**Cart-towing delivery robot with its shelf cart**

**Who needs it, and why**
- System integrators equip electronics plants with tote deliveries between store and assembly lines. They need a low robot that drives under a shelf cart and tows it, supplied with the cart.
- Many stations are dead ends, so it must work equally well in both directions.

**Volume and cost**
- 200 sets a year, each one robot and one cart.
- A mid-priced product.

**Performance**
- Tows 500 kg, cart included, at 45 m/min on floors sloping up to 1%.
- Follows curves of 650 mm radius.
- Crosses shallow floor hollows up to 8 mm deep.
- Runs six hours on a charge.
- Stops from full speed within 0.5 m with the full tow.

**Cart**
- Three levels, 50 kg each; the lowest load surface at most 400 mm up.
- Takes the plants' totes: 600 x 400 x 280 mm and 400 x 300 x 170 mm.
- Also moved by hand, wiped down daily, and must not build up static charge.

**Size and mass**
- Robot and cart together: at most 2.0 m long, 1.0 m wide with the cart's wheels in any position, and 1.35 m high.
- Robot alone: at most 250 kg, for the workshop hoist.

**Handling**
- Picks up and drops the cart unaided, with the cart up to 25 mm off line.
- With no power, a person can free the cart and push the robot away.
- A strayed robot can be brought sideways back to its line without lifting.

**Must fit**
- Magnetic floor tape 30 mm wide, and 125 kHz floor tags.
- 24 V, 10 A chargers.
- The plant's 2.4 GHz WLAN.

**Environment and standards**
- Dry indoor halls, with people on foot in the same aisles.
- ISO 3691-4 for driverless trucks.

**Design reasoning**

**What 500 kg asks of the wheels**

I start with the pull. I budget 163 kg for the robot and 55 kg for the cart with empty totes, 218 kg in all. Adding up the pieces brings the robot nearer 193 kg, so I size the drive for 193 + 500 = 693 kg. Rolling resistance at 0.015 takes 102 N, a 1% slope 68 N and a start at 0.2 m/s² 139 N: about 310 N together.

One fixed pair of driven wheels amidships would be the cheapest layout. Each wheel of 75 mm radius would then need 310 / 2 × 0.075 = 11.6 N m, and the robot could never move sideways back to its tape. I choose two swivelling units, 405 mm either side of the middle, with two driven wheels each. That is 5.8 N m a wheel. A 24 V, 120 W gearmotor gives 6.5 N m at 150 rpm. A 14:21 chain at 97% makes this 9.4 N m at 100 rpm, or 47 m/min on a 150 mm wheel.

Each unit steers by the speed difference of its own wheels, so the swivel needs no motor, only an angle encoder for the safety relay and the controller board. It turns 105° each way: 90° to stand across, and 15° for steering there. On a 650 mm curve a unit stands at asin(405/650) = 39°. The relays stop the robot at 45°.

**Keeping four tyres on a poor floor**

Four castors carry the body, so the driven wheels must be pressed down separately. Each unit hangs on a carriage that slides on four 16 mm posts in long ball bushes. A swinging arm would be simpler, but it would tilt the swivel axis as it moved.

Four springs press each carriage down. Their rate is 81,500 × 3⁴ / (8 × 34³ × 11) = 1.9 N/mm, and 28 mm of compression gives 53 N each. With the units' own weight the four tyres bear about 1,020 N, so a 310 N pull needs a friction coefficient of 0.30. The carriage drops 10 mm and rises 22 mm. A rocking pivot of 3° each way lets both tyres of a unit touch.

So that the robot can be pushed with its wheel brakes shut, the tyres can be lifted off the floor. An actuator turns a bell crank that raises the carriage by a hook. Springs and unit then weigh about 4 × 88 + 300 = 650 N, which takes some 530 N of the actuator's 1,500 N at the end of its stroke. The crank moves freely before it meets the hook, so a parked lift leaves the suspension alone.

**Catching the cart**

The cart stands on four swivelling castors, so that it follows both ways and a hand can move it anywhere. On a single pin it would swing about that pin. Two pins 450 mm apart, in one channel under the cart, keep it in line. The channel is 33 mm wide for 30 mm pins and flares at both ends. Holes for the pins would need exact parking; here a pawl falls behind each pin.

There is 5 mm of play at each pin, and up to 14.4 mm in all for the loosest pair. In an emergency stop the robot brakes at 600 / 193 = 3.1 m/s², and the cart runs through that play to arrive at 0.30 m/s. With both vehicles free to move, 193 × 500 / 693 = 139 kg counts, so ½ × 139 × 0.30² = 6 J goes into a polyurethane buffer of 220 N/mm; with the steady braking force it comes to about 2,100 N. The pin is bored 18 mm for its spring. At the mouth of its guide it sees 2,100 × 33 / 2,307 = 30 MPa. The bracket is the harder case: I estimate 150 MPa in its rear bend, against a yield of 235 MPa, still to be tested.

A spring raises the pin, so a pin under a rail waits instead of stalling a motor. A worm gearmotor and a 21 mm crank press it down 42 mm, to 1 mm below the deck. The spring's 55 N takes 1.2 N m of the motor's 3.5.

**Frame and cart**

At 200 a year, press tools would not pay. The body is laser-cut S235: 3 mm side walls, 5 mm bulkheads and 8 mm plates, welded and powder-coated. The pins' pull goes from the bracket into a ribbed bulkhead, along the deck rails and into the walls. The ends are rolled to a 200 mm arc. Exposed edges of the long and the larger bent pieces are broken by grinding, which costs hand work.

Swivel seats, spindles and axles are turned from C45. The axle blocks are sawn and bored from 6061. The tyres are TPU moulded onto turned iron cores. The pan that holds the tape sensors is 304, because magnetic steel would disturb them.

The cart is 304 tube and sheet, which is wiped down without a coating to wear. The deck at 290 mm, a 15 mm gap and the channel put the lowest mat at 361 mm. An upper shelf has two cross bars of 4 x 22 mm. If one took the whole 490 N, spread along it, it would see 490 × 666 / 8 / 323 = 126 MPa, against a yield of about 210 MPa. Mats of dissipative nitrile rubber cover the shelves, on conductive glue.

**Power, guarding and cables**

Two 12 V, 45 Ah lead batteries lie amidships. At a mean 127 W, six hours take 762 Wh of the roughly 900 Wh they give at that rate. The charging socket joins ahead of the battery switch, so a flat robot can still be charged.

A safety scanner looks out of a slot at each end, with bumper strips below. The relays cut the motors' torque without any processor of the controller boards in the circuit.

Motor and tape-sensor cables rise through the hollow spindles. The encoder's lead rolls in a U between carriage and top plate. In each half of the body the supply cables keep to one side and most signal leads to the other. The WLAN aerial stands outside the steel skin.

**Building and mending it**

The frame is welded and coated first, then the pin units go in. Each drive module is built on the bench and raised from below against ledges, where four M8 screws hold it. Castors, end panels and electrics follow, then batteries and lids. For service the batteries lift out under the middle lid. A drive module drops out once the robot hangs from four eye bolts in the ledges.

**Check against the brief**

- **Tow, speed and slope:** met by calculation, with 5.8 of 9.4 N m used and 47 m/min. The supplied cart itself reaches only about 205 kg when full.
- **Curves and hollows:** met; 39° of the 45° allowed, and 10 mm of drop for 8 mm. Carts must be picked up on level floor, though, because a raised pin passes only 5 mm under their cross bars. The buyer must say whether his stations are level; if not, the lowest shelf must sit higher, since its end rails hang as low as the bars.
- **Six hours:** missed when towing without a break, which takes 196 W and lasts at most 4.6 hours; met by calculation with new batteries if the robot stands half the time. A 4 W scanner added on each flank makes it 6 × 135 = 810 Wh, but batteries aged to 80% give only 720 Wh, so they must be larger, or be changed at 90%. Both are to be tested. Does the robot stand that much in the buyer's plants? If not, six hours take 6 × 204 = 1,224 Wh, so, with ageing, batteries 1.7 times as large and a bigger bay for them.
- **Stopping:** 0.15 s of delay and 600 N of grip give 0.11 + 0.33 = 0.44 m on the level, and about 0.48 m down a 1% slope. This rests on a friction coefficient near 0.6, so it is to be tested. The relays must also hold the robot to 45 m/min, since 47 would take 0.52 m down that slope.
- **Both directions:** met; drives, scanners and coupling are alike at both ends.
- **Cart load, height and totes:** met; 126 of 210 MPa in a cross bar, 361 of 400 mm to the lowest mat, and 339 and 269 mm of room for totes of 280 and 170 mm. Full, it rolls by hand at about 205 × 9.81 × 0.015 = 30 N, and bare stainless steel suits daily wiping.
- **Static charge:** to be tested, from each mat to the floor. Plain rubber mats and castors may break that path, so the castors are a conductive make and the mats dissipative rubber on conductive glue, at some extra cost.
- **Overall size:** met; 1,760 of 2,000 mm long, 874 of 1,000 mm wide with the castors' pedals swung out, and 1,193 of 1,350 mm high.
- **Robot mass:** met at about 193 of 250 kg, though over my own budget.
- **Cart 25 mm off line:** the flare gathers 65 mm, but a castor pedal turned inward leaves only 33 mm beside the robot. Met on size; drawing a loaded cart into line is to be tested, and its brakes must be off. Dropping it is met: the lowered pins pass 16 mm under the channel.
- **Freeing by hand:** met; a bar lifts the pawl, and a jack screw under each end lid raises that drive unit. The lid must be unscrewed first.
- **Sideways return:** to be tested, for the robot alone. I estimate that the castors hold it upright against 90 N m, where locked wheels ask 89, so it creeps at 0.1 m/s at most. They cannot hold it against a cart in that heading, so the relays forbid it unless the pins are down. For the robot alone, 1 N m is no margin with a hand pushing, so it may lean over its castors, which bear 105 mm off the middle. After 10 mm of drop, at 5°, the tyres leave the floor; its whole 1,890 N then holds it against about 1,890 × 0.09 = 170 N m, or a push of 590 N at the deck. If it leans in the test, the brakes must close one unit at a time.
- **Tape, tags, charger and WLAN:** charger and WLAN are met by the 24 V, 10 A socket and the 2.4 GHz aerial. The tape sensors hang 28 mm above the floor, a reach to be checked with their maker. The tag reader sits against the steel battery floor, so its range is to be tested; if short, it needs a ferrite sheet behind it.
- **ISO 3691-4:** missed at the flanks; the rest is to be assessed. The flanks have no guard, which is why the relays limit the heading, and the bumper protects only at a creep. In a 650 mm curve the outer wheels run on 824 mm, at 0.785 m/s at most. Each end, 880 mm from the middle, still swings sideways at 0.785 × 880/824 = 0.84 m/s, so side-looking scanners must cover both flanks, and the relays must slow the robot in curves to suit their reach. Whether they see enough past the cart's castors and posts is to be checked. A place for them has to be found too: a scanner 60 mm wide fits neither in the 34 mm between battery tray and wall nor in the 33 mm that a castor pedal leaves outside.
- **Volume and cost:** the processes suit 200 sets a year; not costed, so a mid price isn't shown until parts and hours are added up.

One more weak spot: a drive unit that is raised and turned at once can rock against a post or the pin's spring seat before it reaches its buffers. That stays open: either those places get rubber pads, or the unit is turned straight before it is lifted.

The model that follows has neither the side-looking scanners nor the larger batteries. The flanks and all the open tests, static charge among them, hold up its release; the batteries wait for the buyer's answer.

design.py (build123d, millimetres) builds the pieces and their assembly, and ends with product, the parts list, where each made piece names the folder of its shop programs. Its other words: bodies: what moves as one, the first standing still; joins: how the copies of a body hold; joints: a tree, each at 0 in the pose drawn; stops: copies that meet at the end of a range; loops: pins that close a linkage; couples: gears, screws, belts and cables; followers: pushed along until they touch; rolls: how it runs on the floor; springs: their two ends; cables: drawn only; order: each copy with the way it comes from, and how far; show: about six seconds of the product at work; along: threaded on before the wire is fixed; carries: the load of its use; yearly: how many are made in a year; spec: the ratings, loads, sizes and flows of such a product; drives: what moves each axis; tools: tool points with their payload; tolerances: datums, sizes and fits that matter, by piece. Part 1 of 5:

FILE: design.py
"""Two-way tunnel tug with its shelf cart. x runs across, y along (the nose at -y), z up from the floor.

Nose and tail halves are alike: their sizes are given for the half at +y, and the other half is that one turned about z.
"""

import math

from build123d import *


# Body
HALF_LENGTH, HALF_WIDTH, DECK, SKIRT = 845, 210, 290, 40
WALL, SKIN = 3, 4
INSIDE = HALF_WIDTH - WALL
SEAM = 0.5  # gap round lids and panels
EDGE_BREAK, THIN_EDGE_BREAK = 0.5, 0.3  # at 45 degrees on cut edges that a hand meets: painted sheet, and the cart's thin sheet
UNIT_Y, PIN_Y = 405, 225  # drive unit and tow pin, from the middle
ARCH_R, ARCH_Z = 76, 64
SLOT_Y, SLOT_FLOOR, SLOT_ROOF = 780, 110, 155  # the slot that the scanner looks through
NOSE_R, NOSE_Y, NOSE_Z, BROW_R = 200, 640, 133, 40  # the nose's arc, its centre, and its blend into the deck
NOSE_FROM = math.degrees(math.asin((SLOT_ROOF - NOSE_Z) / NOSE_R))
NOSE_TO = math.degrees(math.asin((DECK - BROW_R - NOSE_Z) / (NOSE_R - BROW_R)))
BROW_Y = NOSE_Y + (NOSE_R - BROW_R) * math.cos(math.radians(NOSE_TO))
GRIP_L, GRIP_H, GRIP_Z = 140, 22, 234
PANEL = 2  # lids, fascias, aprons
LID_SPLIT, LID_END = 182.5, 735.5  # seams of the lids
LID_SCREWS_Y, LID_HOLE = (150, 215, 460, 705), 6  # the holes take up the scatter of the welded frame
RAIL_W, RAIL_T = 20, 6
RAIL_Z, RAIL_X = DECK - PANEL - RAIL_T, INSIDE - RAIL_W / 2
BULKHEAD, INNER_Y, OUTER_Y = 5, 180, 625  # thickness, and each bulkhead's face toward the middle
BAY_Y = OUTER_Y + BULKHEAD
TAB_W, TAB_PLAY = 6, 0.4  # the inner bulkheads' tabs stand in notches of the deck rails, which set the pins' pitch
RIB_W, RIB_Z = 30, DECK - WALL - BULKHEAD  # along the top of each inner bulkhead
FLOOR_Z, FLOOR_T = 45, 4  # top and thickness of the battery floor
CABLE_HOLE, CABLE_X, CABLE_Z = 30, 135, 264
MOTOR_ENTRY, TAPE_ENTRY = (5, 0, 7), (7, 8, 4)  # across, up and diameter of the drive unit's cables in their entry
PLATE, THICK_PLATE, LUG = 8, 10, 5
CLEAR = {3: 3.4, 4: 4.5, 5: 5.5, 6: 6.6, 8: 9}  # clearance holes, ISO 273

# Ends: fascia, scanner, bumper, castors
WINDOW_X, WINDOW_FROM, WINDOW_TO = 176, 9.5, 44  # opening behind the fascia; angles are on the nose's arc
FASCIA_X, FASCIA_TO, FASCIA_HOLE = 198, 46, 5
FASCIA_SCREWS = [(x, angle) for x in (-189, 189) for angle in (11, 26, 41)]
STOP_AT, STOP_COLLAR, STOP_DEEP, STOP_HOLE = (0, 19), 6, 45, 22.3  # IEC 60947-5-1 panel hole
BUTTON_ANGLE, BUTTON_D, BUTTON_DEEP = 13.5, 19, 30
LOCK_RISE, KEYHOLE = 4, (2, 8, 16)
NOSE_BUTTONS, TAIL_BUTTONS, KEY_AT = [(60, BUTTON_ANGLE), (105, BUTTON_ANGLE)], [(60, BUTTON_ANGLE)], (150, BUTTON_ANGLE)
SOCKET_AT, AERIAL_AT, RELEASE_AT, BARREL_L = (-105, 22), (120, 28), (105, BUTTON_ANGLE), 13  # on the tail
SCREEN_AT, SCREEN_X, SCREEN_ANGLE, SCREEN_SEAT = (105, 33), 58, 9.5, 190  # half sizes of its window; its seat from the arc's centre
BEZEL_SCREWS = [(SCREEN_AT[0] + dx, SCREEN_AT[1]) for dx in (-64, 64)]
SCREEN_SCREWS = [(x, y) for x in (-53, 53) for y in (-24, 24)]
CASTOR_H, CASTOR_D, CASTOR_TRAIL, CASTOR_SHEET, CASTOR_X, CASTOR_Y = 100, 75, 30, 2.5, 135, 745
CASTOR_HOLES = [(x, y) for x in (-30.75, 30.75) for y in (-25.75, 25.75)]
BAY_FLOOR, BAY_FLOOR_END, BAY_END = CASTOR_H + PLATE, 790, 838
LINER_FROM, LINER_SCREWS = 715, [(x, 724) for x in (-180, -50, 50, 180)]
BUMPER_Z, BUMPER_H, BUMPER_OUT, BUMPER_CAP, BUMPER_BASE, BUMPER_HOLLOW = 58, 30, 35, 3, 2.5, 14
BUMPER_HALF, BUMPER_CHANNEL = HALF_WIDTH - BUMPER_CAP, 4
BUMPER_SCREWS_X, LEAD_X, LEAD_HOLE, LEAD_WAY, STRIP_END = (-170, -60, 60, 170), 192, 8, 10, 178  # the switch strip's lead leaves at its end
BEAM_FROM, BEAM_FACE, BEAM_Z, CASTOR_ROOM = SLOT_Y - PANEL, HALF_LENGTH - PANEL, BUMPER_Z - PLATE / 2, 72  # behind the bumper
BEAM_NOTCH, NUT_NOTCH, LEAD_NOTCH = 12, 6, 20  # width and depths
SCANNER_Y, SCANNER_Z, SCANNER_W, SCANNER_BASE, SCANNER_HEAD, SCANNER_H = 809, BEAM_Z + PLATE, 60, 44, 52, 86
SCANNER_SCREWS, SCANNER_TAP, RECESS_W, RECESS_Z = [(x, SCANNER_Y + y) for x in (-22, 22) for y in (-22, 22)], 10, SCANNER_HEAD + 4, 78
RISER_AT, RISER_HOLE = (42, 702), 18  # where the scanner's and the bumper's leads come up into the bay

# Drive unit, about its swivel axis
WHEEL_D, WHEEL_W, WHEEL_X, TREAD = 150, 40, 174, 8
RIM_GROOVES, RIM_GROOVE_W, RIM_GROOVE_DEEP = (-10, 10), 4, 1.5  # key the tyre to its core
AXLE_Z, AXLE_D, AXLE_SLIP, AXLE_SEAT = WHEEL_D / 2, 20, 19.97, 20.01  # hubs slide on; the bearing seats are k6
WHEEL_BEARING = (20, 47, 14, 28.6)  # 6204: bore, outside, width, inner ring's shoulder
BLOCK_X, BLOCK_Y, BLOCK_FOOT, BLOCK_TOP = 104, 31, 28, 113
INNER_BEARING_X, OUTER_BEARING_X, END_PLAY = 26, BLOCK_X - WHEEL_BEARING[2], 0.4
RELIEF_D, RELIEF_X = 40, 20  # behind the inner bearing
SIDE_PLATE_SCREWS = [(y, z) for y in (-23, 23) for z in (-25, 25)]
SIDE_PLATE_HALF, SIDE_PLATE_END = 49, 152
HUB_FROM, HUB_TO, HUB_D = 143, 172, 40
AXLE_END, AXLE_TAP, AXLE_COLLAR, BLOCK_TAP, DISH_RIM = HUB_TO - 0.5, 20, 26, 16, 8
KEY_W, KEY_L, KEY_X, KEY_SINK, KEY_TOP = 6, 45, 143, 3.5, 12.8  # DIN 6885 A 6 x 6
PITCH, ROLLER, TOOTH_W, LINKS = 9.525, 6.35, 5.3, 38  # ISO 606 06B-1
WHEEL_TEETH, MOTOR_TEETH, WHEEL_SPROCKET_L = 21, 14, 28
CHAIN_X = HUB_FROM - TOOTH_W / 2
AXLE_SPACER = (AXLE_D + 0.2, 27, HUB_FROM - WHEEL_SPROCKET_L - BLOCK_X)
WHEEL_PITCH_R, MOTOR_PITCH_R = (PITCH / 2 / math.sin(math.pi / n) for n in (WHEEL_TEETH, MOTOR_TEETH))
CHAIN_SLOPE = math.asin((WHEEL_PITCH_R - MOTOR_PITCH_R) / 97)
CHAIN_RUN = (LINKS - (WHEEL_TEETH + MOTOR_TEETH) / 2 - (WHEEL_TEETH - MOTOR_TEETH) * CHAIN_SLOPE / math.pi) / 2  # in pitches
MOTOR_Y = CHAIN_RUN * PITCH / math.cos(CHAIN_SLOPE)
MOTOR_W, MOTOR_PCD, MOTOR_SHAFT, MOTOR_PILOT, CHAIN_TAKE_UP = 90, 104, 15, 34, 5  # 90 mm gearhead flange
MOTOR_SCREWS = [(a * MOTOR_PCD / 8**0.5, b * MOTOR_PCD / 8**0.5) for a in (-1, 1) for b in (-1, 1)]
MOTOR_GLAND = (-72, MOTOR_Y - 28, 122)
SET_SCREW_X, MOTOR_KEY_TOP = 127, 9.5
GUARD_T, GUARD_X, GUARD_SCREWS_Y = 1.5, 150, (0, 97)
PAN_X, PAN_Y, PAN_TOP = 85, 163, 58  # keeps the tape sensors 21 from the gearheads and 33 from the brakes
PAN_SCREWS = [(x, y) for x in (-60, 60) for y in (-22, 22)]
TAPE_BAR, TAPE_Z, TAPE_SCREWS_X = (160, 22, 30), 43, (-60, 60)
ROCK, ROCK_D, ROCK_SHAFT_D, ROCK_HALF, BUSH_D = 3, 16, 15.96, 50.5, 22
CHEEK_Y, CHEEK_X, BUSH_FLANGE, BUSH_L = BLOCK_Y + 3.4, 30, 3, 16
ROCK_CLIP_Y = CHEEK_Y - BUSH_FLANGE + BUSH_L + 0.3
CLIP_GROOVE, CLIP_T, CLIP_SLOT = 15.2, 1, 1.1  # DIN 471 16 x 1
BUFFER_D, BUFFER_H, BUFFER_STUD = 20, 25, 10
ROCK_BUFFERS = [(30, 19), (-30, -19)]
WEB_Z, WEB_CORNER, FINGER_W, FINGER_L = 140, 18, 20, 92
CROSSWISE, OVERTRAVEL, STOP_ARM = 90, 15, 72  # a unit that stands across still steers both ways; the stops meet the finger so far out
SWIVEL = CROSSWISE + OVERTRAVEL
STOP_PIN_D, STOP_SLEEVE_BORE, STOP_SLEEVE_D, STOP_PIN_L, STOP_PIN_TAP = 14, 13.5, 20, 30, 14
STOP_PIN_AT = Vector((FINGER_W + STOP_SLEEVE_D) / 2, -STOP_ARM).rotate(Axis.Z, SWIVEL)
SWIVEL_STOPS = [(s * STOP_PIN_AT.X, STOP_PIN_AT.Y) for s in (-1, 1)]
SPINDLE_Z, SPINDLE_FLANGE, SPINDLE_PILOT, SPINDLE_BORE, SPINDLE_PCD, SPINDLE_TOP = WEB_Z + THICK_PLATE, 7, 42, 30, 67, 228
SPINDLE_FLANGE_D, SPINDLE_PILOT_L, SPINDLE_NECK, SPINDLE_RELIEF = 80, 5, 56, 47.6
SWIVEL_BEARING = (50, 80, 16, 59)  # 6010
CARRIAGE_Z, CARRIAGE_X, CARRIAGE_Y = 171, 127, 83
CARRIAGE_TOP = CARRIAGE_Z + THICK_PLATE
SEAT_D, SEAT_H, SEAT_FLANGE_D, SEAT_FLANGE, SEAT_PCD = 92, 44, 118, 8, 106
SEAT_BORE, SEAT_PRESS = 72, 79.97  # between the bearings; the lower bearing's seat, N7
SWIVEL_SPACER = (SWIVEL_BEARING[0] + 0.2, 57, SEAT_H - 2 * SWIVEL_BEARING[2])
RING_D, RING_HUB, RING_H, RING_GAP = 80, 58, 7, 0.5  # the swivel's encoder: its ring is clamped under the lower bearing
ANGLE_READER, ANGLE_SCREWS, ANGLE_LEAD_Y, ANGLE_LEAD_Z = (40, 38, 12), [(-14, -56), (14, -56)], -69, CARRIAGE_TOP + 4
LOOP_RUN, LOOP_NOTCH_FROM, LOOP_NOTCH_TO, LOOP_ROOM = 25, 15, 78, 10  # the encoder's lead rolls in a U through a notch of the top plate
P_CLIP_D, P_CLIP_W, P_CLIP_T, P_CLIP_SCREW, P_CLIP_WASHER = 4, 10, 1.2, 10, (4.3, 9, 0.8)  # holds the U's upper end; ISO 7089
SPINDLE_SHOULDER, SPINDLE_STACK = CARRIAGE_Z - RING_H - SPINDLE_Z, CARRIAGE_Z + SEAT_H - SPINDLE_Z
SPINDLE_THREAD = (SPINDLE_STACK - 3, SPINDLE_STACK, SPINDLE_TOP - SPINDLE_Z)  # relief, then M50 x 1.5

# Suspension and lift
POSTS = [(x, y) for x in (-100, 100) for y in (-56, 56)]
POST_D, POST_TAP, POST_SEAT, DROOP = 16, 16, 2, 10
TOP_PLATE_Z, TOP_PLATE_X, TOP_PLATE_FROM, TOP_PLATE_TO, TOP_PLATE_HOLE = 258, 196, -85, 135, 80
BALL_BUSH_D, BALL_BUSH_L, BALL_FLANGE_D, BALL_FLANGE, BALL_PCD, BALL_SINK = 28, 70, 48, 6, 38, 4.1  # LMF16L
SPOT_D, SPOT_DEEP = 50, 1  # the flanges' seats under the carriage
BALL_BUSH_Z = CARRIAGE_Z + SPOT_DEEP - BALL_FLANGE
BALL_SCREWS = [(x + a * BALL_PCD / 8**0.5, y + b * BALL_PCD / 8**0.5) for x, y in POSTS for a in (-1, 1) for b in (-1, 1)]
BUMP = TOP_PLATE_Z - BALL_BUSH_Z - BALL_BUSH_L
POST_WASHER, POST_GROOVE = (17, 28, 2.5), 1.5  # ISO 7092
POST_WASHER_Z = BALL_BUSH_Z - DROOP - POST_WASHER[2]
POST_FOOT = POST_WASHER_Z - CLIP_T - POST_GROOVE
POST_L = TOP_PLATE_Z + POST_SEAT - POST_FOOT
# 53 N each, 88 when raised. With the units' own weight the tyres bear 1020 N, which grips for the rated pull; the castors keep 860 N,
# which holds the body upright against 470 N across the pins in a curve. With the units across they give 90 N m: enough for the tug alone,
# which takes 89 with its wheels locked, but not for a cart, so the safety relays allow that heading only with the pins down
DRIVE_SPRING = dict(wire=3, outer=37, active_coils=11, free_length=105, fitted_length=TOP_PLATE_Z - CARRIAGE_TOP)
LEDGE_W, LEDGE_X, EYE_X = 56, 173, 163  # an eye bolt's ring of 36 turns 6 clear of the deck rail
LEDGE_SCREWS = [(x, y) for x in (-LEDGE_X, LEDGE_X) for y in (-60, 60)]
JACK_AT, JACK_STOWED, JACK_L = (0, 70), (88, 105), 100  # the screw that raises the carriage by hand: where it works, and where it is kept
LIFT_Y, LIFT_PIVOT, LIFT_ARM, LIFT_FROM, LIFT = 105, (-12, 238), 33, -35, 18
RAM_ARM, RAM_STROKE, RAM_CLOSED, RAM_EYE = 43, 40, 145, 20
LIFT_SWING = 2 * math.degrees(math.asin(RAM_STROKE / 2 / RAM_ARM))
RAM_PIN = (LIFT_PIVOT[0] - RAM_STROKE / 2, LIFT_PIVOT[1] - RAM_ARM * math.cos(math.radians(LIFT_SWING / 2)))
RAM_FOOT = (RAM_PIN[0] - RAM_CLOSED, RAM_PIN[1])
HOOK_PIN = (LIFT_PIVOT[0] + LIFT_ARM * math.cos(math.radians(LIFT_FROM)), LIFT_PIVOT[1] + LIFT_ARM * math.sin(math.radians(LIFT_FROM)))
LIFT_PIN_D, LIFT_HOLE, LUG_HOLE, LIFT_GAP = 7.95, 8, 8.2, RAM_EYE + 0.6
LIFT_GRIP, LIFT_PIN_HEAD, PIN_END = LIFT_GAP + 2 * LUG + 0.4, 12, 3
E_GROOVE, E_SLOT = 6, 0.75  # DIN 6799 6
HOOK_Z = LIFT_PIVOT[1] + LIFT_ARM * math.sin(math.radians(LIFT_FROM + LIFT_SWING)) + LIFT_PIN_D / 2 - LIFT  # lost motion leaves the springs free
HOOK_T, HOOK_TIP, HOOK_THROAT, HOOK_BACK = 12, 9, 30, 46

# Tow pin unit, about the pin's axis
PIN_D, PIN_SHAFT_D, PIN_TOP, PIN_FOOT, PIN_BORE, PIN_BORE_DEEP = 30, 29.95, 331, 224, 18, 85
CRANK_R, CRANK_HEEL, ROLLER_D, CRANK_Y, CRANK_T, PIN_MOTOR_SHAFT = 21, 12, 16, 33, 8, 8
ROLLER_BEARING, ROLLER_WASHER = (5, ROLLER_D, 5, 8.5), (5.3, 10, 1)  # 625, ISO 7089
PIN_MOTOR_DEEP, PIN_MOTOR_FLAT, PIN_BLOCK = 33, 3, (72, 64, 16)
GUIDE_FOOT = PIN_FOOT + PIN_BLOCK[2]
CRANK_Z = GUIDE_FOOT + ROLLER_D / 2 - CRANK_R
BRACKET_T, BRACKET_X, BRACKET_BACK, BRACKET_FRONT, BRACKET_TOP, BRACKET_FOOT = 6, 80, INNER_Y + BULKHEAD - PIN_Y, 49, 280, 175
BRACKET_SCREWS = [(x, z) for x in (-55, 55) for z in (192, 260)]
PIN_MOTOR_SCREWS = [(x, CRANK_Z + z) for x in (-35, 13) for z in (-15, 15)]
GUIDE_D, GUIDE_FLANGE_D, GUIDE_FLANGE, GUIDE_PCD, GUIDE_BUSH = 41, 68, 6, 54, (30, 34, 40)
GUIDE_L, GUIDE_BORE, GUIDE_HOLE, PIN_NOSE = BRACKET_TOP + GUIDE_FLANGE - GUIDE_FOOT, PIN_D + 1.5, GUIDE_D + 0.5, 2
WIPER_T, WIPER_BORE = 2.5, 29.5  # the lid squeezes it to 2
DOWEL_X, DOWEL_Z, DOWEL_D, DOWEL_HOLE, DOWEL_DEEP = (-24, 24), PIN_FOOT + PIN_BLOCK[2] / 2, 8, 7.97, 13
DOWEL_L = 20
DOWEL_ENTRY = DOWEL_L - DOWEL_DEEP  # the block goes so far back as its dowels enter the bracket's slots
PIN_SWITCHES_Z, SWITCH_L, SWITCH_GAP = (DOWEL_Z, DOWEL_Z - 2 * CRANK_R), 45, 1.5
PIN_SEAT_Z = BRACKET_FOOT + LUG
PIN_SPRING = dict(wire=1.5, outer=16.5, active_coils=26, free_length=180, fitted_length=PIN_FOOT + PIN_BORE_DEEP - PIN_SEAT_Z)  # 30 to 55 N
ROD_D, ROD_L, ROD_TAP = 12, 70, 10

# Supply and controls
BATTERY, TRAY_T, TRAY_H = (165, 197, 170), 2, 35
POCKET_PAD, POCKET_GAP, POCKET_PAD_Z = (150, 25, 8), 5.5, FLOOR_Z + 20  # foam strips take up the cases, which are sold 2 over and under
BATTERY_X, POCKET_X, POCKET_Y = BATTERY[0] / 2, BATTERY[0] + POCKET_GAP, BATTERY[1] / 2 + POCKET_GAP
BATTERY_Z, TERMINAL_X, TERMINAL_Y, TERMINAL_W, TERMINAL_H = FLOOR_Z + TRAY_T, 50, 78, 16, 14
INNER_POLE, OUTER_POLE = BATTERY_X - TERMINAL_X, BATTERY_X + TERMINAL_X
BATTERY_TOP, CLAMP_W, CLAMP_T, PAD_T, PAD_SQUEEZE = BATTERY_Z + BATTERY[2], 40, 4, 3, 0.4
CLAMP_Z = BATTERY_TOP + PAD_T - PAD_SQUEEZE
TIE_ROD_X, TIE_ROD_L, TIE_ROD_OVER = POCKET_X + 7, 200, 16
TIE_RODS = [(-TIE_ROD_X, 0), (TIE_ROD_X, 0)]
POWER_GEAR_AT, GEAR_PITCH, GEAR_FOOT = (-130, 180), 60, 15  # isolator or main fuse, on an inner bulkhead
FLOOR_GEAR_Y, READER_LEAD, READER_HOLE = 140, 65, 12  # distribution block above the floor, tag reader below it
FUSE, ISOLATOR, READER, DISTRIBUTOR = (30, 32), (50, 40), (50, 20), (30, 35)  # width and depth of each housing
CART_SENSOR_X, CART_SENSOR_Y, CART_SENSOR_SCREWS_Z = 90, INNER_Y - 7.5, (246, 270)
DRIVER_X, DRIVER_Y, DRIVER = 120, 670, (96, 60, 28)
DRIVER_SCREWS = [(x, y) for x in (-54, 54) for y in (-18, 18)]
SPEAKER_Y, SPEAKER_SCREWS = 668, [(x, y) for x in (-21, 21) for y in (-21, 21)]
BOARD, BOARD_AT, STANDOFF_H = (140, 90, 1.6), (-102, 200), 10
BOARD_HOLES = [(x, y) for x in (-65, 0, 65) for y in (-26, 26)]
BOARD_SOCKETS = {name: (x, y) for y, row in (
    (38.5, {"tape A": -59, "tape B": -43, "scanner": -25.5, "speaker": -10.5, "drivers": 2, "buttons": 16, "port": 35, "supply": 56}),
    (-38.5, {"lift": -56, "pin": -36, "relay": -12, "cart": 8, "link": 24, "angle": 40, "reader": 56})) for name, x in row.items()}
DIN_X, DIN_Z, DIN_L, DIN_SCREWS = 95, 200, 180, (-77, 77)  # EN 60715 rail, 35 x 7.5
DIN_DEEP = 68
BREAKERS_X, CONTACTOR_X, RELAY_X, RADIO_X = (154, 135, 173), 102, 56, 19.5

# Coupling, under the cart's lowest shelf
CHANNEL, GUIDE_RAIL_T, GUIDE_RAIL_Z = PIN_D + 3, 4, 305
FLARE_FROM, FLARE_TO, FLARE = 435, 535, 33  # the mouth gathers a pin that comes 65 off the middle
# Of the 10 of play a falling pawl's lip takes 3.2. The 6.8 that are left cover 4.4 of scatter between any tug and any cart:
# 2 in the pins' pitch, 1 in the pivots', 0.3 in each pawl and 0.4 in each buffer
HITCH_Z, HITCH_PLAY, PAWL_BUFFER_H = 319, 5, 25  # where the pins pull, and the play at each
PAWL_PIVOT, PAWL_BOSS, PAWL_T, PAWL_LIFT = (400, 344), 11, 20, 10.5
PAWL_NOSE, PAWL_NOSE_H, PAWL_HEEL, PAWL_RAMP = PIN_Y + PIN_D / 2 + HITCH_PLAY + PAWL_BUFFER_H, 23, (18, 3), 25
PAWL_PIN_D, PAWL_HOLE, PAWL_RAIL_HOLE, PAWL_PIN_HEAD, PAWL_GRIP = 9.95, 10, 10.2, 14, CHANNEL + 2 * GUIDE_RAIL_T + 0.4
PAWL_GROOVE, PAWL_SLOT, PAWL_SPACER = 8, 1.05, (PAWL_RAIL_HOLE, 16, 6)  # DIN 6799 8
BAR_AT, BAR_D, BAR_HOLE, BAR_BACK, BAR_L, BAR_WINDOW = (-102, -17), 8, 8.1, 24, 300, 12  # the release bar, from the pawl's pivot

# Cart
CART_Y, CART_X, CART_HALF, CART_TOP = -HITCH_PLAY, 340, 550, 1180  # it lags by its play while it is towed toward +y
HOOP_D, TUBE_D, TUBE_WALL, BEND_R, RAIL_RELIEF = 25, 22, 1.5, 40, 22.5
SHELVES_Z, SHELF_T, MAT_T = (347, 711, 1005), 1.2, 2
PUSH_Z, PUSH_OUT = 957, 175
LABEL_W, LABEL_H = 232, 142
LABEL_RIM, LABEL_FRAME_T, THUMB_R = 10, 2, 30  # the frame round the route card, and the notch in its top
LABEL_PLATE_H = CART_TOP - HOOP_D / 2 - SHELVES_Z[2] - TUBE_D / 2 - SHELF_T  # it reaches down to the top shelf
CART_CASTOR_H, CART_CASTOR_D, CART_CASTOR_TRAIL, PLUG_FLANGE, PLUG_L, STEM_D = 128, 100, 36, 3, 28, 12
HOOP_FOOT, PLUG_D = CART_CASTOR_H + PLUG_FLANGE, HOOP_D - 2 * TUBE_WALL - 0.3
COPE_END = math.sqrt((HOOP_D / 2) ** 2 - (TUBE_D / 2 - TUBE_WALL) ** 2)  # a rail ends so far from a post's axis
CROSS_BAR_T, LOW_BARS_Y = 4, (-420, -140, 140, 420)
CROSS_BARS = [(y, SHELVES_Z[0]) for y in LOW_BARS_Y] + [(y, z) for z in SHELVES_Z[1:] for y in (-185, 185)]
LOAD_Z = [z + TUBE_D / 2 + SHELF_T + MAT_T for z in SHELVES_Z]
DEEP_TOTE, TOTE, LOW_TOTE = (600, 400, 280), (400, 300, 170), (400, 300, 142)
DEEP_TOTE_AT, TOTES_AT, LOW_TOTE_AT = (5, -285), [(52, -348), (32, -32)], (-8, 315)
TOTE_RIM, CARD, CARD_HOLDER, CARD_Z = 10, (215, 86, 0.4), (170, 50, 3), 56
TOTE_BAND, TOTE_GRIP, TOTE_GUSSET, TOTE_WAIST = 18, (120, 36), 50, 8  # rim's height, hooded grips, and the deep tote's waisted end ribs

LOW = (Align.CENTER, Align.CENTER, Align.MIN)
HIGH = (Align.CENTER, Align.CENTER, Align.MAX)
UP, DOWN = (0, 0, 1), (0, 0, -1)
OUT, IN, RIGHT, LEFT = (0, 1, 0), (0, -1, 0), (1, 0, 0), (-1, 0, 0)

# The sides from which the open edges of the long and the bent pieces are ground
WALL_SIDES, SHELF_SIDES = (LEFT, RIGHT), (UP,)
APRON_SIDES, LINER_SIDES, PAN_SIDES = (LEFT, RIGHT, DOWN), (LEFT, RIGHT, OUT), (LEFT, RIGHT, UP)
FASCIA_SIDES = (LEFT, RIGHT, Vector(DOWN).rotate(Axis.X, NOSE_FROM), Vector(UP).rotate(Axis.X, FASCIA_TO))


def facing(point, way):
    """A place at the point, with its z along the way."""
    return Location(Plane(point, z_dir=way))


def on_nose(x, angle, radius):
    """A place on the nose's arc: z points outward, and x across."""
    a = math.radians(angle)
    return Location(Plane((x, NOSE_Y + radius * math.cos(a), NOSE_Z + radius * math.sin(a)), (1, 0, 0), (0, math.cos(a), math.sin(a))))


def nose_point(angle, radius):
    return NOSE_Y + radius * math.cos(math.radians(angle)), NOSE_Z + radius * math.sin(math.radians(angle))


def nose_band(inner, outer, start, end):
    """The section of a rolled sheet on the nose's arc."""
    with BuildSketch() as band:
        with BuildLine():
            for radius in (inner, outer):
                CenterArc((NOSE_Y, NOSE_Z), radius, start, end - start)
            for angle in (start, end):
                Line(nose_point(angle, inner), nose_point(angle, outer))
        make_face()
    return band.sketch


def folded(points, thickness):
    """The section of a sheet whose middle runs through the points, bent at a radius of its thickness."""
    with BuildSketch() as section:
        with BuildLine():
            FilletPolyline(*points, radius=1.5 * thickness)
        trace(line_width=thickness)
    return section.sketch


def rims(part, radius, *heights):
    """The round edges of that radius at those heights."""
    return [e for e in part.edges().filter_by(GeomType.CIRCLE) if abs(e.radius - radius) < 1e-3 and any(abs(e.arc_center.Z - z) < 1e-3 for z in heights)]


def outermost(part, side):
    """The flat face that lies furthest to that side."""
    axis = Axis((0, 0, 0), side)
    return part.faces().filter_by(axis).sort_by(axis)[-1]


def open_edges(part, sides):
    """The edges round the outermost face of each side."""
    return [edge for side in sides for edge in outermost(part, side).outer_wire().edges()]


def square_pattern(circle):
    return [(a * circle / 8**0.5, b * circle / 8**0.5) for a in (-1, 1) for b in (-1, 1)]


# ---------------------------------------------------------------- frame and covers


def make_side_wall(edge_break=EDGE_BREAK):
    with BuildPart() as wall:
        with BuildSketch(Plane.YZ) as outline:
            with BuildLine():
                roof, brow = nose_point(NOSE_FROM, NOSE_R), nose_point(NOSE_TO, NOSE_R)
                Polyline((BROW_Y, DECK), (0, DECK), (0, SKIRT), (HALF_LENGTH, SKIRT), (HALF_LENGTH, SLOT_FLOOR), (SLOT_Y, SLOT_FLOOR), (SLOT_Y, SLOT_ROOF), roof)
                RadiusArc(roof, brow, -NOSE_R)
                RadiusArc(brow, (BROW_Y, DECK), -BROW_R)
            make_face()
            with Locations((UNIT_Y, 0)):
                SlotCenterToCenter(2 * ARCH_Z, 2 * ARCH_R, rotation=90, mode=Mode.SUBTRACT)
            fillet([v for v in outline.vertices() if abs(v.X - SLOT_Y) < 0.01 or v.X > 1 and v.Y < SLOT_FLOOR + 1], 4)
            mirror(about=Plane.YZ)
            with Locations((0, GRIP_Z)):
                RectangleRounded(GRIP_L, GRIP_H, 2, mode=Mode.SUBTRACT)
        extrude(amount=WALL)
        if edge_break:
            chamfer(open_edges(wall, WALL_SIDES), edge_break)
    return wall.part


def make_deck_rail():  # stitch-welded from below, so that the lids lie flat
    with BuildPart() as rail:
        Box(RAIL_W, 2 * LID_END - SEAM, RAIL_T, align=LOW)
        with Locations(*[(-RAIL_W / 2, s * (INNER_Y + BULKHEAD / 2)) for s in (-1, 1)]):
            Box(2 * (TAB_W + TAB_PLAY), BULKHEAD + TAB_PLAY, RAIL_T, align=LOW, mode=Mode.SUBTRACT)
        with Locations(*[(0, s * y) for s in (-1, 1) for y in LID_SCREWS_Y]):
            Hole(5 / 2)
    return rail.part


def bulkhead_outline():
    with BuildSketch() as outline:
        with Locations((0, FLOOR_Z)):
            Rectangle(2 * INSIDE, DECK - WALL - FLOOR_Z, align=(Align.CENTER, Align.MIN))
        with Locations((-RAIL_X, RAIL_Z), (RAIL_X, RAIL_Z)):
            Rectangle(RAIL_W, RAIL_T, align=(Align.CENTER, Align.MIN), mode=Mode.SUBTRACT)
        with Locations((-CABLE_X, CABLE_Z), (CABLE_X, CABLE_Z)):
            Circle(CABLE_HOLE / 2, mode=Mode.SUBTRACT)
    return outline.sketch


def make_inner_bulkhead(edge_break=EDGE_BREAK):
    with BuildPart() as bulkhead:
        with BuildSketch(Plane.XZ):
            add(bulkhead_outline())
            with Locations(*[(s * (INSIDE - RAIL_W + TAB_W / 2), RAIL_Z) for s in (-1, 1)]):
                Rectangle(TAB_W, DECK - WALL - RAIL_Z, align=(Align.CENTER, Align.MIN))
            with Locations(*BRACKET_SCREWS):
                Circle(CLEAR[5] / 2, mode=Mode.SUBTRACT)
            with Locations(*[(0, z) for z in PIN_SWITCHES_Z]):
                Circle(13, mode=Mode.SUBTRACT)
            with Locations(*[(CART_SENSOR_X, z) for z in CART_SENSOR_SCREWS_Z], *[(POWER_GEAR_AT[0] + s * GEAR_PITCH / 2, POWER_GEAR_AT[1]) for s in (-1, 1)]):
                Circle(4 / 2, mode=Mode.SUBTRACT)
        extrude(amount=-BULKHEAD)
        if edge_break:
            chamfer(open_edges(bulkhead, (IN, OUT)), edge_break)
    return bulkhead.part


def make_bulkhead_rib():  # stiffens the edge that the tow pin's bracket pulls on; stitch-welded from below
    with BuildPart() as rib:
        Box(2 * (INSIDE - RAIL_W), RIB_W, BULKHEAD, align=(Align.CENTER, Align.MAX, Align.MIN))
        with Locations((CART_SENSOR_X, 0)):
            Box(14, 28, 2 * BULKHEAD, mode=Mode.SUBTRACT)  # the cart sensor looks through it
    return rib.part


def make_outer_bulkhead(edge_break=EDGE_BREAK):
    with BuildPart() as bulkhead:
        with BuildSketch(Plane.XZ):
            add(bulkhead_outline())
            with Locations((0, CABLE_Z)):
                Circle(CABLE_HOLE / 2, mode=Mode.SUBTRACT)
            with Locations(*[(BOARD_AT[0] + x, BOARD_AT[1] + z) for x, z in BOARD_HOLES]):
                Circle(3 / 2, mode=Mode.SUBTRACT)
            with Locations(*[(DIN_X + x, DIN_Z) for x in DIN_SCREWS]):
                Circle(4 / 2, mode=Mode.SUBTRACT)
        extrude(amount=-BULKHEAD)
        if edge_break:
            chamfer(open_edges(bulkhead, (IN, OUT)), edge_break)
    return bulkhead.part


def make_battery_floor(edge_break=EDGE_BREAK):
    with BuildPart() as floor:
        Box(2 * INSIDE, 2 * (INNER_Y + BULKHEAD), FLOOR_T, align=HIGH)
        with Locations(*TIE_RODS):
            Hole(6 / 2)
        with GridLocations(GEAR_PITCH, 2 * FLOOR_GEAR_Y, 2, 2):
            Hole(4 / 2)
        with GridLocations(2 * READER_LEAD, 2 * FLOOR_GEAR_Y, 2, 2):  # the reader's lead, and vents for the batteries
            Hole(READER_HOLE / 2)
        if edge_break:
            chamfer(open_edges(floor, (UP, DOWN)) + rims(floor, READER_HOLE / 2, 0, -FLOOR_T), edge_break)
    return floor.part


def make_battery_tray():
    half = POCKET_Y + TRAY_T / 2
    with BuildPart() as tray:
        with BuildSketch(Plane.YZ):
            add(folded([(-half, TRAY_H), (-half, TRAY_T / 2), (half, TRAY_T / 2), (half, TRAY_H)], TRAY_T))
        extrude(amount=POCKET_X, both=True)
    return tray.part


def make_tray_end():
    with BuildPart() as end:
        with BuildSketch(Plane.YZ) as outline:
            Rectangle(BATTERY[1] - 20, TRAY_H, align=(Align.CENTER, Align.MIN))
            fillet(outline.vertices().group_by(Axis.Y)[-1], 6)
        extrude(amount=TRAY_T)
    return end.part


def make_battery_clamp():
    with BuildPart() as clamp:
        with BuildSketch():
            RectangleRounded(2 * TIE_ROD_X + 16, CLAMP_W, 6)
        extrude(amount=CLAMP_T)
        with Locations(*TIE_RODS):
            Hole(CLEAR[6] / 2)
    return clamp.part


def make_clamp_pad():  # takes up the difference in the batteries' heights
    with BuildPart() as pad:
        with BuildSketch():
            RectangleRounded(2 * BATTERY[0] - 10, CLAMP_W - 2, 4)
        extrude(amount=PAD_T)
    return pad.part


def make_ledge():  # the drive unit is bolted up against it
    with BuildPart() as ledge:
        with BuildSketch() as outline:
            Rectangle(LEDGE_W, -2 * TOP_PLATE_FROM, align=(Align.MAX, Align.CENTER))
            fillet(outline.vertices().group_by(Axis.X)[0], 8)
        extrude(amount=PLATE)
        with Locations(*[(x - INSIDE, y) for x, y in LEDGE_SCREWS if x > 0]):
            Hole(CLEAR[8] / 2)
        with Locations((EYE_X - INSIDE, 0)):
            Hole(8 / 2)  # takes a DIN 580 M8 eye bolt (140 kg) when the tug is hoisted on upright slings
    return ledge.part


def make_castor_plate():
    with BuildPart() as plate:
        with BuildSketch():
            with Locations((0, BAY_Y)):
                Rectangle(2 * INSIDE, BAY_FLOOR_END - BAY_Y, align=(Align.CENTER, Align.MIN))
            with Locations((0, SCANNER_Y - SCANNER_W / 2 - 3)):
                RectangleRounded(SCANNER_W + 6, 100, 4, align=(Align.CENTER, Align.MIN), mode=Mode.SUBTRACT)
        extrude(amount=PLATE)
        with Locations(*[(s * CASTOR_X + x, CASTOR_Y + y) for s in (-1, 1) for x, y in CASTOR_HOLES]):
            Hole(8 / 2)
        with Locations(*LINER_SCREWS):
            Hole(5 / 2)
        with Locations(*[(s * DRIVER_X + x, DRIVER_Y + y) for s in (-1, 1) for x, y in DRIVER_SCREWS]):
            Hole(4 / 2)
        with Locations((0, SPEAKER_Y)):
            Hole(22)
            with Locations(*SPEAKER_SCREWS):
                Hole(3 / 2)
        with Locations(RISER_AT):
            Hole(RISER_HOLE / 2)
    return plate.part


def make_bumper_beam(edge_break=EDGE_BREAK):
    """Leads a blow on the bumper into the side walls, and carries the scanner."""
    with BuildPart() as beam:
        with BuildSketch():
            with Locations((0, BEAM_FACE)):
                Rectangle(2 * INSIDE, BEAM_FACE - BEAM_FROM, align=(Align.CENTER, Align.MAX))
            with Locations((-CASTOR_X, CASTOR_Y), (CASTOR_X, CASTOR_Y)):
                Circle(CASTOR_ROOM, mode=Mode.SUBTRACT)
            for x, deep in [(LEAD_X, LEAD_NOTCH), *[(x, NUT_NOTCH) for x in BUMPER_SCREWS_X]]:
                with Locations((x, BEAM_FACE)):
                    RectangleRounded(BEAM_NOTCH, 2 * deep, 4, mode=Mode.SUBTRACT)
        extrude(amount=PLATE)
        with Locations(*SCANNER_SCREWS):
            Hole(CLEAR[4] / 2)
        if edge_break:
            chamfer(open_edges(beam, (UP, DOWN)), edge_break)
    return beam.part


def make_nose_skin():
    with BuildPart() as skin:
        with BuildSketch(Plane.YZ):
            add(nose_band(NOSE_R - SKIN, NOSE_R, NOSE_FROM, NOSE_TO))
            with BuildLine():
                for inset in (0, SKIN):
                    CenterArc((BROW_Y, DECK - BROW_R), BROW_R - inset, NOSE_TO, 90 - NOSE_TO)
                Polyline((BROW_Y, DECK), (LID_END + SEAM / 2, DECK), (LID_END + SEAM / 2, DECK - SKIN), (BROW_Y, DECK - SKIN))
                Line(nose_point(NOSE_TO, NOSE_R), nose_point(NOSE_TO, NOSE_R - SKIN))
            make_face()
        extrude(amount=INSIDE, both=True)
        with BuildSketch(Plane.YZ):
            add(nose_band(NOSE_R - 2 * WALL, NOSE_R + WALL, WINDOW_FROM, WINDOW_TO))
        extrude(amount=WINDOW_X, both=True, mode=Mode.SUBTRACT)
        with Locations(*[on_nose(x, angle, NOSE_R) for x, angle in FASCIA_SCREWS]):
            Hole(4 / 2, 2 * WALL)
    return skin.part


def fascia(holes, edge_break, screen):
    with BuildPart() as panel:
        with BuildSketch(Plane.YZ):
            add(nose_band(NOSE_R, NOSE_R + PANEL, NOSE_FROM, FASCIA_TO))
        extrude(amount=FASCIA_X, both=True)
        for (x, angle), d in [*holes, (STOP_AT, STOP_HOLE), *[(at, FASCIA_HOLE) for at in FASCIA_SCREWS]]:
            with Locations(on_nose(x, angle, NOSE_R)):
                Hole(d / 2, 2 * WALL)
        if screen:
            with BuildSketch(Plane.YZ.offset(SCREEN_AT[0])):
                add(nose_band(NOSE_R - WALL, NOSE_R + 2 * WALL, SCREEN_AT[1] - SCREEN_ANGLE, SCREEN_AT[1] + SCREEN_ANGLE))
            extrude(amount=SCREEN_X, both=True, mode=Mode.SUBTRACT)
        if edge_break:
            chamfer(open_edges(panel, FASCIA_SIDES), edge_break)
    return panel.part


def make_nose_fascia(edge_break=EDGE_BREAK):
    return fascia([(at, BUTTON_D + 0.3) for at in (*NOSE_BUTTONS, KEY_AT)] + [(at, CLEAR[4]) for at in BEZEL_SCREWS], edge_break, screen=True)


def make_tail_fascia(edge_break=EDGE_BREAK):
    return fascia([(at, BUTTON_D + 0.3) for at in (*TAIL_BUTTONS, SOCKET_AT, AERIAL_AT, RELEASE_AT)], edge_break, screen=False)


def make_screen_bezel():
    """Sets the flat screen into the curved fascia. z points outward from the arc's centre."""
    face, half = NOSE_R + PANEL, SCREEN_SEAT * math.tan(math.radians(SCREEN_ANGLE)) - 0.5
    with BuildPart() as bezel:
        Cylinder(face + PANEL, 2 * SCREEN_X + 24, rotation=(0, 90, 0))
        Cylinder(face, 2 * SCREEN_X + 24, rotation=(0, 90, 0), mode=Mode.SUBTRACT)
        with BuildSketch():
            RectangleRounded(2 * SCREEN_X + 24, 2 * half + 15, 5)
        extrude(amount=2 * face, mode=Mode.INTERSECT)
        with BuildSketch(Plane.XY.offset(SCREEN_SEAT)):
            Rectangle(2 * SCREEN_X - 1, 2 * half)
        extrude(amount=face + PANEL - SCREEN_SEAT)
        Cylinder(face + PANEL, 4 * SCREEN_X, rotation=(0, 90, 0), mode=Mode.INTERSECT)
        with BuildSketch(Plane.XY.offset(SCREEN_SEAT)):
            RectangleRounded(96, 55, 2)  # the lit area of a 4.3 inch screen
        extrude(amount=20, mode=Mode.SUBTRACT)
        with Locations(*[(x, y, SCREEN_SEAT) for x, y in SCREEN_SCREWS]):
            Cylinder(2.3 / 2, 9, align=LOW, mode=Mode.SUBTRACT)
        with Locations(*[(x - SCREEN_AT[0], 0, face) for x, _ in BEZEL_SCREWS]):
            Hole(CLEAR[4] / 2, 2 * PANEL)
    return bezel.part


def make_apron(edge_break=EDGE_BREAK):
    floor, face = SLOT_FLOOR - PANEL / 2, HALF_LENGTH - PANEL / 2
    with BuildPart() as apron:
        with BuildSketch(Plane.YZ):
            add(folded([(LINER_FROM, floor), (face, floor), (face, SKIRT)], PANEL))
        extrude(amount=INSIDE - SEAM, both=True)
        with Locations((0, HALF_LENGTH, RECESS_Z)):  # open to the rear, so that the apron draws off past the scanner
            Box(RECESS_W, HALF_LENGTH, SLOT_FLOOR, align=(Align.CENTER, Align.MAX, Align.MIN), mode=Mode.SUBTRACT)
        with BuildSketch(Plane.XY.offset(floor)):  # it is pushed against the beam before it is screwed down
            with Locations(*LINER_SCREWS):
                SlotCenterToCenter(3, CLEAR[5], rotation=90)
        extrude(amount=PANEL, both=True, mode=Mode.SUBTRACT)
        with Locations(*[facing((x, HALF_LENGTH, BUMPER_Z), (0, 1, 0)) for x in BUMPER_SCREWS_X]):
            Hole(6.4 / 2, 2 * PANEL)  # for M5 clinch nuts
        with Locations(facing((LEAD_X, HALF_LENGTH, BUMPER_Z), (0, 1, 0))):
            Hole(LEAD_HOLE / 2, 2 * PANEL)
        if edge_break:
            recess = [e for e in apron.edges() if all(abs(v.X) < RECESS_W / 2 + 0.01 and (v.Y > face or v.Z > floor) for v in e.vertices())]
            chamfer(open_edges(apron, APRON_SIDES) + recess, edge_break)
    return apron.part


def make_slot_liner(edge_break=EDGE_BREAK):
    foot, back, roof = SLOT_FLOOR + PANEL / 2, SLOT_Y - PANEL / 2, SLOT_ROOF - 1 - PANEL / 2
    with BuildPart() as liner:
        with BuildSketch(Plane.YZ):
            add(folded([(LINER_FROM, foot), (back, foot), (back, roof), (BAY_END, roof)], PANEL))
        extrude(amount=INSIDE - SEAM, both=True)
        with Locations(*LINER_SCREWS):
            Hole(CLEAR[5] / 2, DECK)
        if edge_break:
            chamfer(open_edges(liner, LINER_SIDES), edge_break)
    return liner.part


def bumper_rail_section():
    """A C-rail: y runs out from the apron, z up from the bumper's middle."""
    with BuildSketch() as section:
        Rectangle(11, BUMPER_H, align=(Align.MIN, Align.CENTER))
        with Locations((BUMPER_BASE, 0)):
            Rectangle(6.5, BUMPER_H - 4, align=(Align.MIN, Align.CENTER), mode=Mode.SUBTRACT)
            Rectangle(20, 18, align=(Align.MIN, Align.CENTER), mode=Mode.SUBTRACT)
        fillet(section.vertices(), 0.5)
    return section.sketch


def make_bumper_rail():
    with BuildPart() as rail:
        with BuildSketch(Plane.YZ):
            add(bumper_rail_section())
        extrude(amount=BUMPER_HALF, both=True)
        with Locations(*[facing((x, 0, 0), (0, 1, 0)) for x in BUMPER_SCREWS_X]):
            Hole(CLEAR[5] / 2)
        with Locations(facing((LEAD_X, 0, 0), (0, 1, 0))):
            Hole(LEAD_HOLE / 2)
    return rail.part


def bumper_section():
    """A hollow D on a T-foot. The switch strip lies on the floor of the hollow."""
    with BuildSketch() as section:
        with Locations((11, 0)):
            Rectangle(BUMPER_OUT - 11, BUMPER_H, align=(Align.MIN, Align.CENTER))
        fillet(section.vertices().group_by(Axis.X)[-1], 11)
        with Locations((BUMPER_BASE + SEAM, 0)):
            Rectangle(5.5, BUMPER_H - 5.4, align=(Align.MIN, Align.CENTER))
            Rectangle(10, 17.2, align=(Align.MIN, Align.CENTER))
        with Locations((BUMPER_BASE, 0)):
            Rectangle(BUMPER_CHANNEL, 12, align=(Align.MIN, Align.CENTER), mode=Mode.SUBTRACT)  # passes the screw heads
        with Locations((BUMPER_HOLLOW, 0)):
            RectangleRounded(BUMPER_OUT - BUMPER_HOLLOW - 3, BUMPER_H - 6, 8, align=(Align.MIN, Align.CENTER), mode=Mode.SUBTRACT)
    return section.sketch


def make_bumper():
    with BuildPart() as bumper:
        with BuildSketch(Plane.YZ):
            add(bumper_section())
        extrude(amount=BUMPER_HALF, both=True)
        with Locations(facing((LEAD_X, 0, 0), (0, 1, 0))):
            Hole(LEAD_WAY / 2, 18)  # the lead is threaded through from the open end, before the cap goes on
    return bumper.part


def make_bumper_cap():
    with BuildPart() as cap:
        with BuildSketch(Plane.YZ) as outline:
            Rectangle(BUMPER_OUT, BUMPER_H, align=(Align.MIN, Align.CENTER))
            fillet(outline.vertices().group_by(Axis.X)[-1], 11)
        extrude(amount=BUMPER_CAP / 2, both=True)
    return cap.part


def make_middle_lid(edge_break=EDGE_BREAK):
    with BuildPart() as lid:
        with BuildSketch():
            RectangleRounded(2 * (INSIDE - SEAM), 2 * LID_SPLIT - SEAM, 2)
        extrude(amount=PANEL)
        with GridLocations(2 * RAIL_X, 2 * LID_SCREWS_Y[0], 2, 2):
            Hole(LID_HOLE / 2)
        with Locations(*[(s * CART_SENSOR_X, s * CART_SENSOR_Y) for s in (-1, 1)]):
            Hole(6)
        if edge_break:
            chamfer(open_edges(lid, (UP, DOWN)), edge_break)
    return lid.part


def make_end_lid(edge_break=EDGE_BREAK):
    with BuildPart() as lid:
        with BuildSketch():
            with Locations((0, (LID_SPLIT + LID_END) / 2)):
                RectangleRounded(2 * (INSIDE - SEAM), LID_END - LID_SPLIT - SEAM, 2)
        extrude(amount=PANEL)
        with Locations(*[(s * RAIL_X, y) for s in (-1, 1) for y in LID_SCREWS_Y[1:]]):
            Hole(LID_HOLE / 2)
        with Locations((0, PIN_Y)):
            Hole(PIN_D / 2 + 3)
        if edge_break:
            chamfer(open_edges(lid, (UP, DOWN)), edge_break)
    return lid.part


# ---------------------------------------------------------------- drive unit; round pieces lie along z


def make_axle_block():
    with BuildPart() as block:
        with Locations((0, 0, BLOCK_FOOT - AXLE_Z)):
            Box(2 * BLOCK_X, 2 * BLOCK_Y, BLOCK_TOP - BLOCK_FOOT, align=LOW)
        for s in (-1, 1):
            with Locations(Plane((s * BLOCK_X, 0, 0), (0, s, 0), (s, 0, 0))):
                Cylinder(WHEEL_BEARING[1] / 2, BLOCK_X - INNER_BEARING_X + END_PLAY, align=HIGH, mode=Mode.SUBTRACT)  # H7, both 6204
                Cylinder(RELIEF_D / 2, BLOCK_X - RELIEF_X, align=HIGH, mode=Mode.SUBTRACT)
                Cone(WHEEL_BEARING[1] / 2, WHEEL_BEARING[1] / 2 + 0.8, 0.8, align=HIGH, mode=Mode.SUBTRACT)
                with Locations(*SIDE_PLATE_SCREWS):
                    Cylinder(6 / 2, BLOCK_TAP, align=HIGH, mode=Mode.SUBTRACT)
        Cylinder(ROCK_D / 2, 2 * BLOCK_Y, rotation=(90, 0, 0), mode=Mode.SUBTRACT)
        with Locations(*[(x, y, BLOCK_TOP - AXLE_Z) for x, y in ROCK_BUFFERS]):
            Cylinder(6 / 2, BUFFER_STUD + 2, align=HIGH, mode=Mode.SUBTRACT)
        with Locations(*[(x, y, BLOCK_FOOT - AXLE_Z) for x, y in PAN_SCREWS]):
            Cylinder(6 / 2, BLOCK_TAP, align=LOW, mode=Mode.SUBTRACT)
    return block.part


def make_axle():
    collar = INNER_BEARING_X + WHEEL_BEARING[2]
    with BuildPart() as axle:
        for d, start, end in ((AXLE_SEAT, INNER_BEARING_X - 1, BLOCK_X), (AXLE_COLLAR, collar, OUTER_BEARING_X), (AXLE_SLIP, BLOCK_X, AXLE_END)):
            with Locations((0, 0, start)):
                Cylinder(d / 2, end - start, align=LOW)
        chamfer(rims(axle, AXLE_SEAT / 2, INNER_BEARING_X - 1) + rims(axle, AXLE_SLIP / 2, AXLE_END), 0.8)
        with Locations((0, 0, AXLE_END)):
            Cylinder(8 / 2, AXLE_TAP, align=HIGH, mode=Mode.SUBTRACT)
        with BuildSketch(Plane.XZ.offset(KEY_SINK - AXLE_D / 2)):
            with Locations((0, KEY_X)):
                SlotOverall(KEY_L, KEY_W, rotation=90)
        extrude(amount=-KEY_W, mode=Mode.SUBTRACT)
    return axle.part


def spacer(bore, outside, length):
    with BuildPart() as ring:
        Cylinder(outside / 2, length, align=LOW)
        Hole(bore / 2)
        chamfer(rims(ring, outside / 2, 0, length), 0.4)
    return ring.part


def make_axle_spacer():
    return spacer(*AXLE_SPACER)

def make_wheel_core():
    """Dished, with the end plate sunk in it. z runs along the axle from the unit's middle."""
    inner, outer, rim = WHEEL_X - WHEEL_W / 2, WHEEL_X + WHEEL_W / 2, WHEEL_D / 2 - TREAD
    with BuildPart() as core:
        with BuildSketch(Plane.XZ):
            Polygon((AXLE_D / 2, HUB_FROM), (HUB_D / 2, HUB_FROM), (HUB_D / 2, inner), (rim, inner), (rim, outer), (rim - DISH_RIM, outer), (rim - 2 * DISH_RIM, HUB_TO), (AXLE_D / 2, HUB_TO), align=None)
            with Locations(*[(rim, WHEEL_X + z) for z in RIM_GROOVES]):
                Rectangle(2 * RIM_GROOVE_DEEP, RIM_GROOVE_W, mode=Mode.SUBTRACT)
        revolve(axis=Axis.Z)
        chamfer(rims(core, AXLE_D / 2, HUB_FROM) + rims(core, HUB_D / 2, HUB_FROM), 0.6)
        with Locations((0, 0, HUB_FROM)):
            Box(KEY_W, KEY_TOP, HUB_TO - HUB_FROM, align=(Align.CENTER, Align.MIN, Align.MIN), mode=Mode.SUBTRACT)
    return core.part


def make_tyre():
    with BuildPart() as tyre:
        Cylinder(WHEEL_D / 2, WHEEL_W)
        fillet(tyre.edges().filter_by(GeomType.CIRCLE), 3)
        Hole(WHEEL_D / 2 - TREAD)
        with Locations(*[(0, 0, z) for z in RIM_GROOVES]):
            Cylinder(WHEEL_D / 2 - TREAD, RIM_GROOVE_W)
        Hole(WHEEL_D / 2 - TREAD - RIM_GROOVE_DEEP)
    return tyre.part


def make_end_plate():
    with BuildPart() as plate:
        Cylinder(18, WALL, align=LOW)
        Hole(CLEAR[8] / 2)
    return plate.part


def make_motor_plate():
    """Holds the outer bearing in, and carries the gearmotor in slots that tension the chain. x runs from the axle to the motor."""
    with BuildPart() as plate:
        with BuildSketch():
            with Locations((-BLOCK_Y - 2, 0)):
                RectangleRounded(SIDE_PLATE_END + BLOCK_Y + 2, 2 * SIDE_PLATE_HALF, 8, align=(Align.MIN, Align.CENTER))
            with Locations((MOTOR_Y + CHAIN_TAKE_UP / 2, 0)):
                SlotCenterToCenter(CHAIN_TAKE_UP, MOTOR_PILOT + 1, mode=Mode.SUBTRACT)
                with Locations(*MOTOR_SCREWS):
                    SlotCenterToCenter(CHAIN_TAKE_UP, CLEAR[8], mode=Mode.SUBTRACT)
        extrude(amount=PLATE)
        Hole(41 / 2)
        with Locations(*SIDE_PLATE_SCREWS):
            Hole(CLEAR[6] / 2)
        with Locations(*[facing((y, SIDE_PLATE_HALF, PLATE / 2), (0, 1, 0)) for y in GUARD_SCREWS_Y]):
            Cylinder(4 / 2, 8, align=HIGH, mode=Mode.SUBTRACT)
    return plate.part


def make_chain_guard():
    top = SIDE_PLATE_HALF + GUARD_T / 2
    with BuildPart() as guard:
        with BuildSketch(Plane.XZ.offset(42)):
            add(folded([(BLOCK_X - 2, top), (GUARD_X, top), (GUARD_X, -42)], GUARD_T))
        extrude(amount=-42 - MOTOR_Y - 30)
        with BuildSketch(Plane.YZ.offset(GUARD_X)):
            with Locations((0, -30)):
                SlotCenterToCenter(60, HUB_D + 6, rotation=90)
        extrude(amount=GUARD_T, both=True, mode=Mode.SUBTRACT)
        with Locations(*[(BLOCK_X + PLATE / 2, y) for y in GUARD_SCREWS_Y]):
            Hole(CLEAR[4] / 2)
    return guard.part


def make_drive_pan(edge_break=EDGE_BREAK):  # not magnetic, for the tape sensors' sake
    side, floor = PAN_Y - WALL / 2, BLOCK_FOOT - WALL / 2
    with BuildPart() as pan:
        with BuildSketch(Plane.YZ):
            add(folded([(-side, PAN_TOP), (-side, floor), (side, floor), (side, PAN_TOP)], WALL))
        extrude(amount=PAN_X, both=True)
        with Locations(*PAN_SCREWS):
            Hole(CLEAR[6] / 2)
        with Locations(*[facing((x, 0, TAPE_Z), (0, 1, 0)) for x in TAPE_SCREWS_X]):
            Hole(3 / 2)
        if edge_break:
            chamfer(open_edges(pan, PAN_SIDES), edge_break)
    return pan.part


def make_fork_web():
    """Its finger meets the swivel's stops."""
    with BuildPart() as web:
        with BuildSketch() as outline:
            RectangleRounded(90, 104, WEB_CORNER)  # its corners pass inside the stops
            Rectangle(FINGER_W, FINGER_L, align=(Align.CENTER, Align.MAX))
            fillet([v for v in outline.vertices() if abs(v.X) < FINGER_W], 5)
        extrude(amount=THICK_PLATE)
        Hole(SPINDLE_PILOT / 2 + 0.25)
        with Locations(*square_pattern(SPINDLE_PCD)):
            Hole(6 / 2)
    return web.part


def make_fork_cheek():
    with BuildPart() as cheek:
        with BuildSketch() as outline:
            with Locations((0, WEB_Z - AXLE_Z)):
                Rectangle(2 * CHEEK_X, WEB_Z - AXLE_Z + 23, align=(Align.CENTER, Align.MAX))
            fillet(outline.vertices().group_by(Axis.Y)[0], 22)
        extrude(amount=THICK_PLATE / 2, both=True)
        Hole(BUSH_D / 2)  # H7, reamed in line after welding
    return cheek.part


def make_rocking_shaft():
    with BuildPart() as shaft:
        Cylinder(ROCK_SHAFT_D / 2, 2 * ROCK_HALF)
        chamfer(shaft.edges().filter_by(GeomType.CIRCLE), 0.5)
        with Locations(*[(0, 0, s * (ROCK_CLIP_Y + CLIP_SLOT / 2)) for s in (-1, 1)]):
            Cylinder(ROCK_D, CLIP_SLOT, mode=Mode.SUBTRACT)
            Cylinder(CLIP_GROOVE / 2, CLIP_SLOT)
    return shaft.part


def make_spindle():
    """Hollow: the motors' and the tape sensors' cables run down through it."""
    relief, thread, top = SPINDLE_THREAD
    bore = SWIVEL_BEARING[0]
    with BuildPart() as spindle:
        for d, start, end in ((SPINDLE_PILOT, -SPINDLE_PILOT_L, 0), (SPINDLE_FLANGE_D, 0, SPINDLE_FLANGE), (SPINDLE_NECK, SPINDLE_FLANGE, SPINDLE_SHOULDER),
                              (bore, SPINDLE_SHOULDER, relief), (SPINDLE_RELIEF, relief, thread), (bore, thread, top)):
            with Locations((0, 0, start)):
                Cylinder(d / 2, end - start, align=LOW)
        Hole(SPINDLE_BORE / 2)
        chamfer(rims(spindle, SPINDLE_BORE / 2, -SPINDLE_PILOT_L, top) + rims(spindle, bore / 2, top) + rims(spindle, SPINDLE_PILOT / 2, -SPINDLE_PILOT_L), 1)
        with Locations(*square_pattern(SPINDLE_PCD)):
            Hole(CLEAR[6] / 2)
    return spindle.part


def make_swivel_seat():
    _, outside, width, _ = SWIVEL_BEARING
    with BuildPart() as seat:
        Cylinder(SEAT_D / 2, SEAT_H, align=LOW)
        with Locations((0, 0, THICK_PLATE)):
            Cylinder(SEAT_FLANGE_D / 2, SEAT_FLANGE, align=LOW)
        Hole(SEAT_BORE / 2)
        Cylinder(SEAT_PRESS / 2, width, align=LOW, mode=Mode.SUBTRACT)  # 6010, pressed in
        with Locations((0, 0, SEAT_H)):
            Cylinder(outside / 2, width + END_PLAY, align=HIGH, mode=Mode.SUBTRACT)
        chamfer(rims(seat, SEAT_PRESS / 2, 0) + rims(seat, outside / 2, SEAT_H) + rims(seat, SEAT_D / 2, 0, SEAT_H), 0.8)
        with Locations(*square_pattern(SEAT_PCD)):
            Hole(CLEAR[6] / 2)
    return seat.part


def make_swivel_spacer():
    return spacer(*SWIVEL_SPACER)


def make_carriage():
    with BuildPart() as carriage:
        with BuildSketch() as outline:
            RectangleRounded(2 * CARRIAGE_X, 2 * CARRIAGE_Y, CARRIAGE_X - POSTS[-1][0])
            with Locations(((HOOK_THROAT + HOOK_BACK) / 2 + 4, 0)):
                RectangleRounded(40, LIFT_Y + 16, 6, align=(Align.CENTER, Align.MIN))  # carries the hook
        extrude(amount=THICK_PLATE)
        Hole(SEAT_D / 2 + 0.25)
        with Locations(*POSTS):
            Hole(BALL_BUSH_D / 2 + 0.3)  # the bushes float, and are tightened once they are on their posts
            Cylinder(SPOT_D / 2, SPOT_DEEP, align=LOW, mode=Mode.SUBTRACT)
        with Locations(*BALL_SCREWS, *ANGLE_SCREWS):
            Hole(4 / 2)
        with Locations(*square_pattern(SEAT_PCD)):
            Hole(6 / 2)
        with Locations(*SWIVEL_STOPS):
            Hole(CLEAR[8] / 2)
        with Locations((0, ANGLE_LEAD_Y)):
            Hole(12 / 2)
        with Locations(JACK_AT):
            Hole(8 / 2)
    return carriage.part


def make_swivel_stop():  # bears the 830 N that the tyres' grip can put on it
    with BuildPart() as stop:
        Cylinder(STOP_PIN_D / 2, STOP_PIN_L, align=HIGH)
        chamfer(rims(stop, STOP_PIN_D / 2, -STOP_PIN_L), 1)
        Cylinder(8 / 2, STOP_PIN_TAP, align=HIGH, mode=Mode.SUBTRACT)
    return stop.part
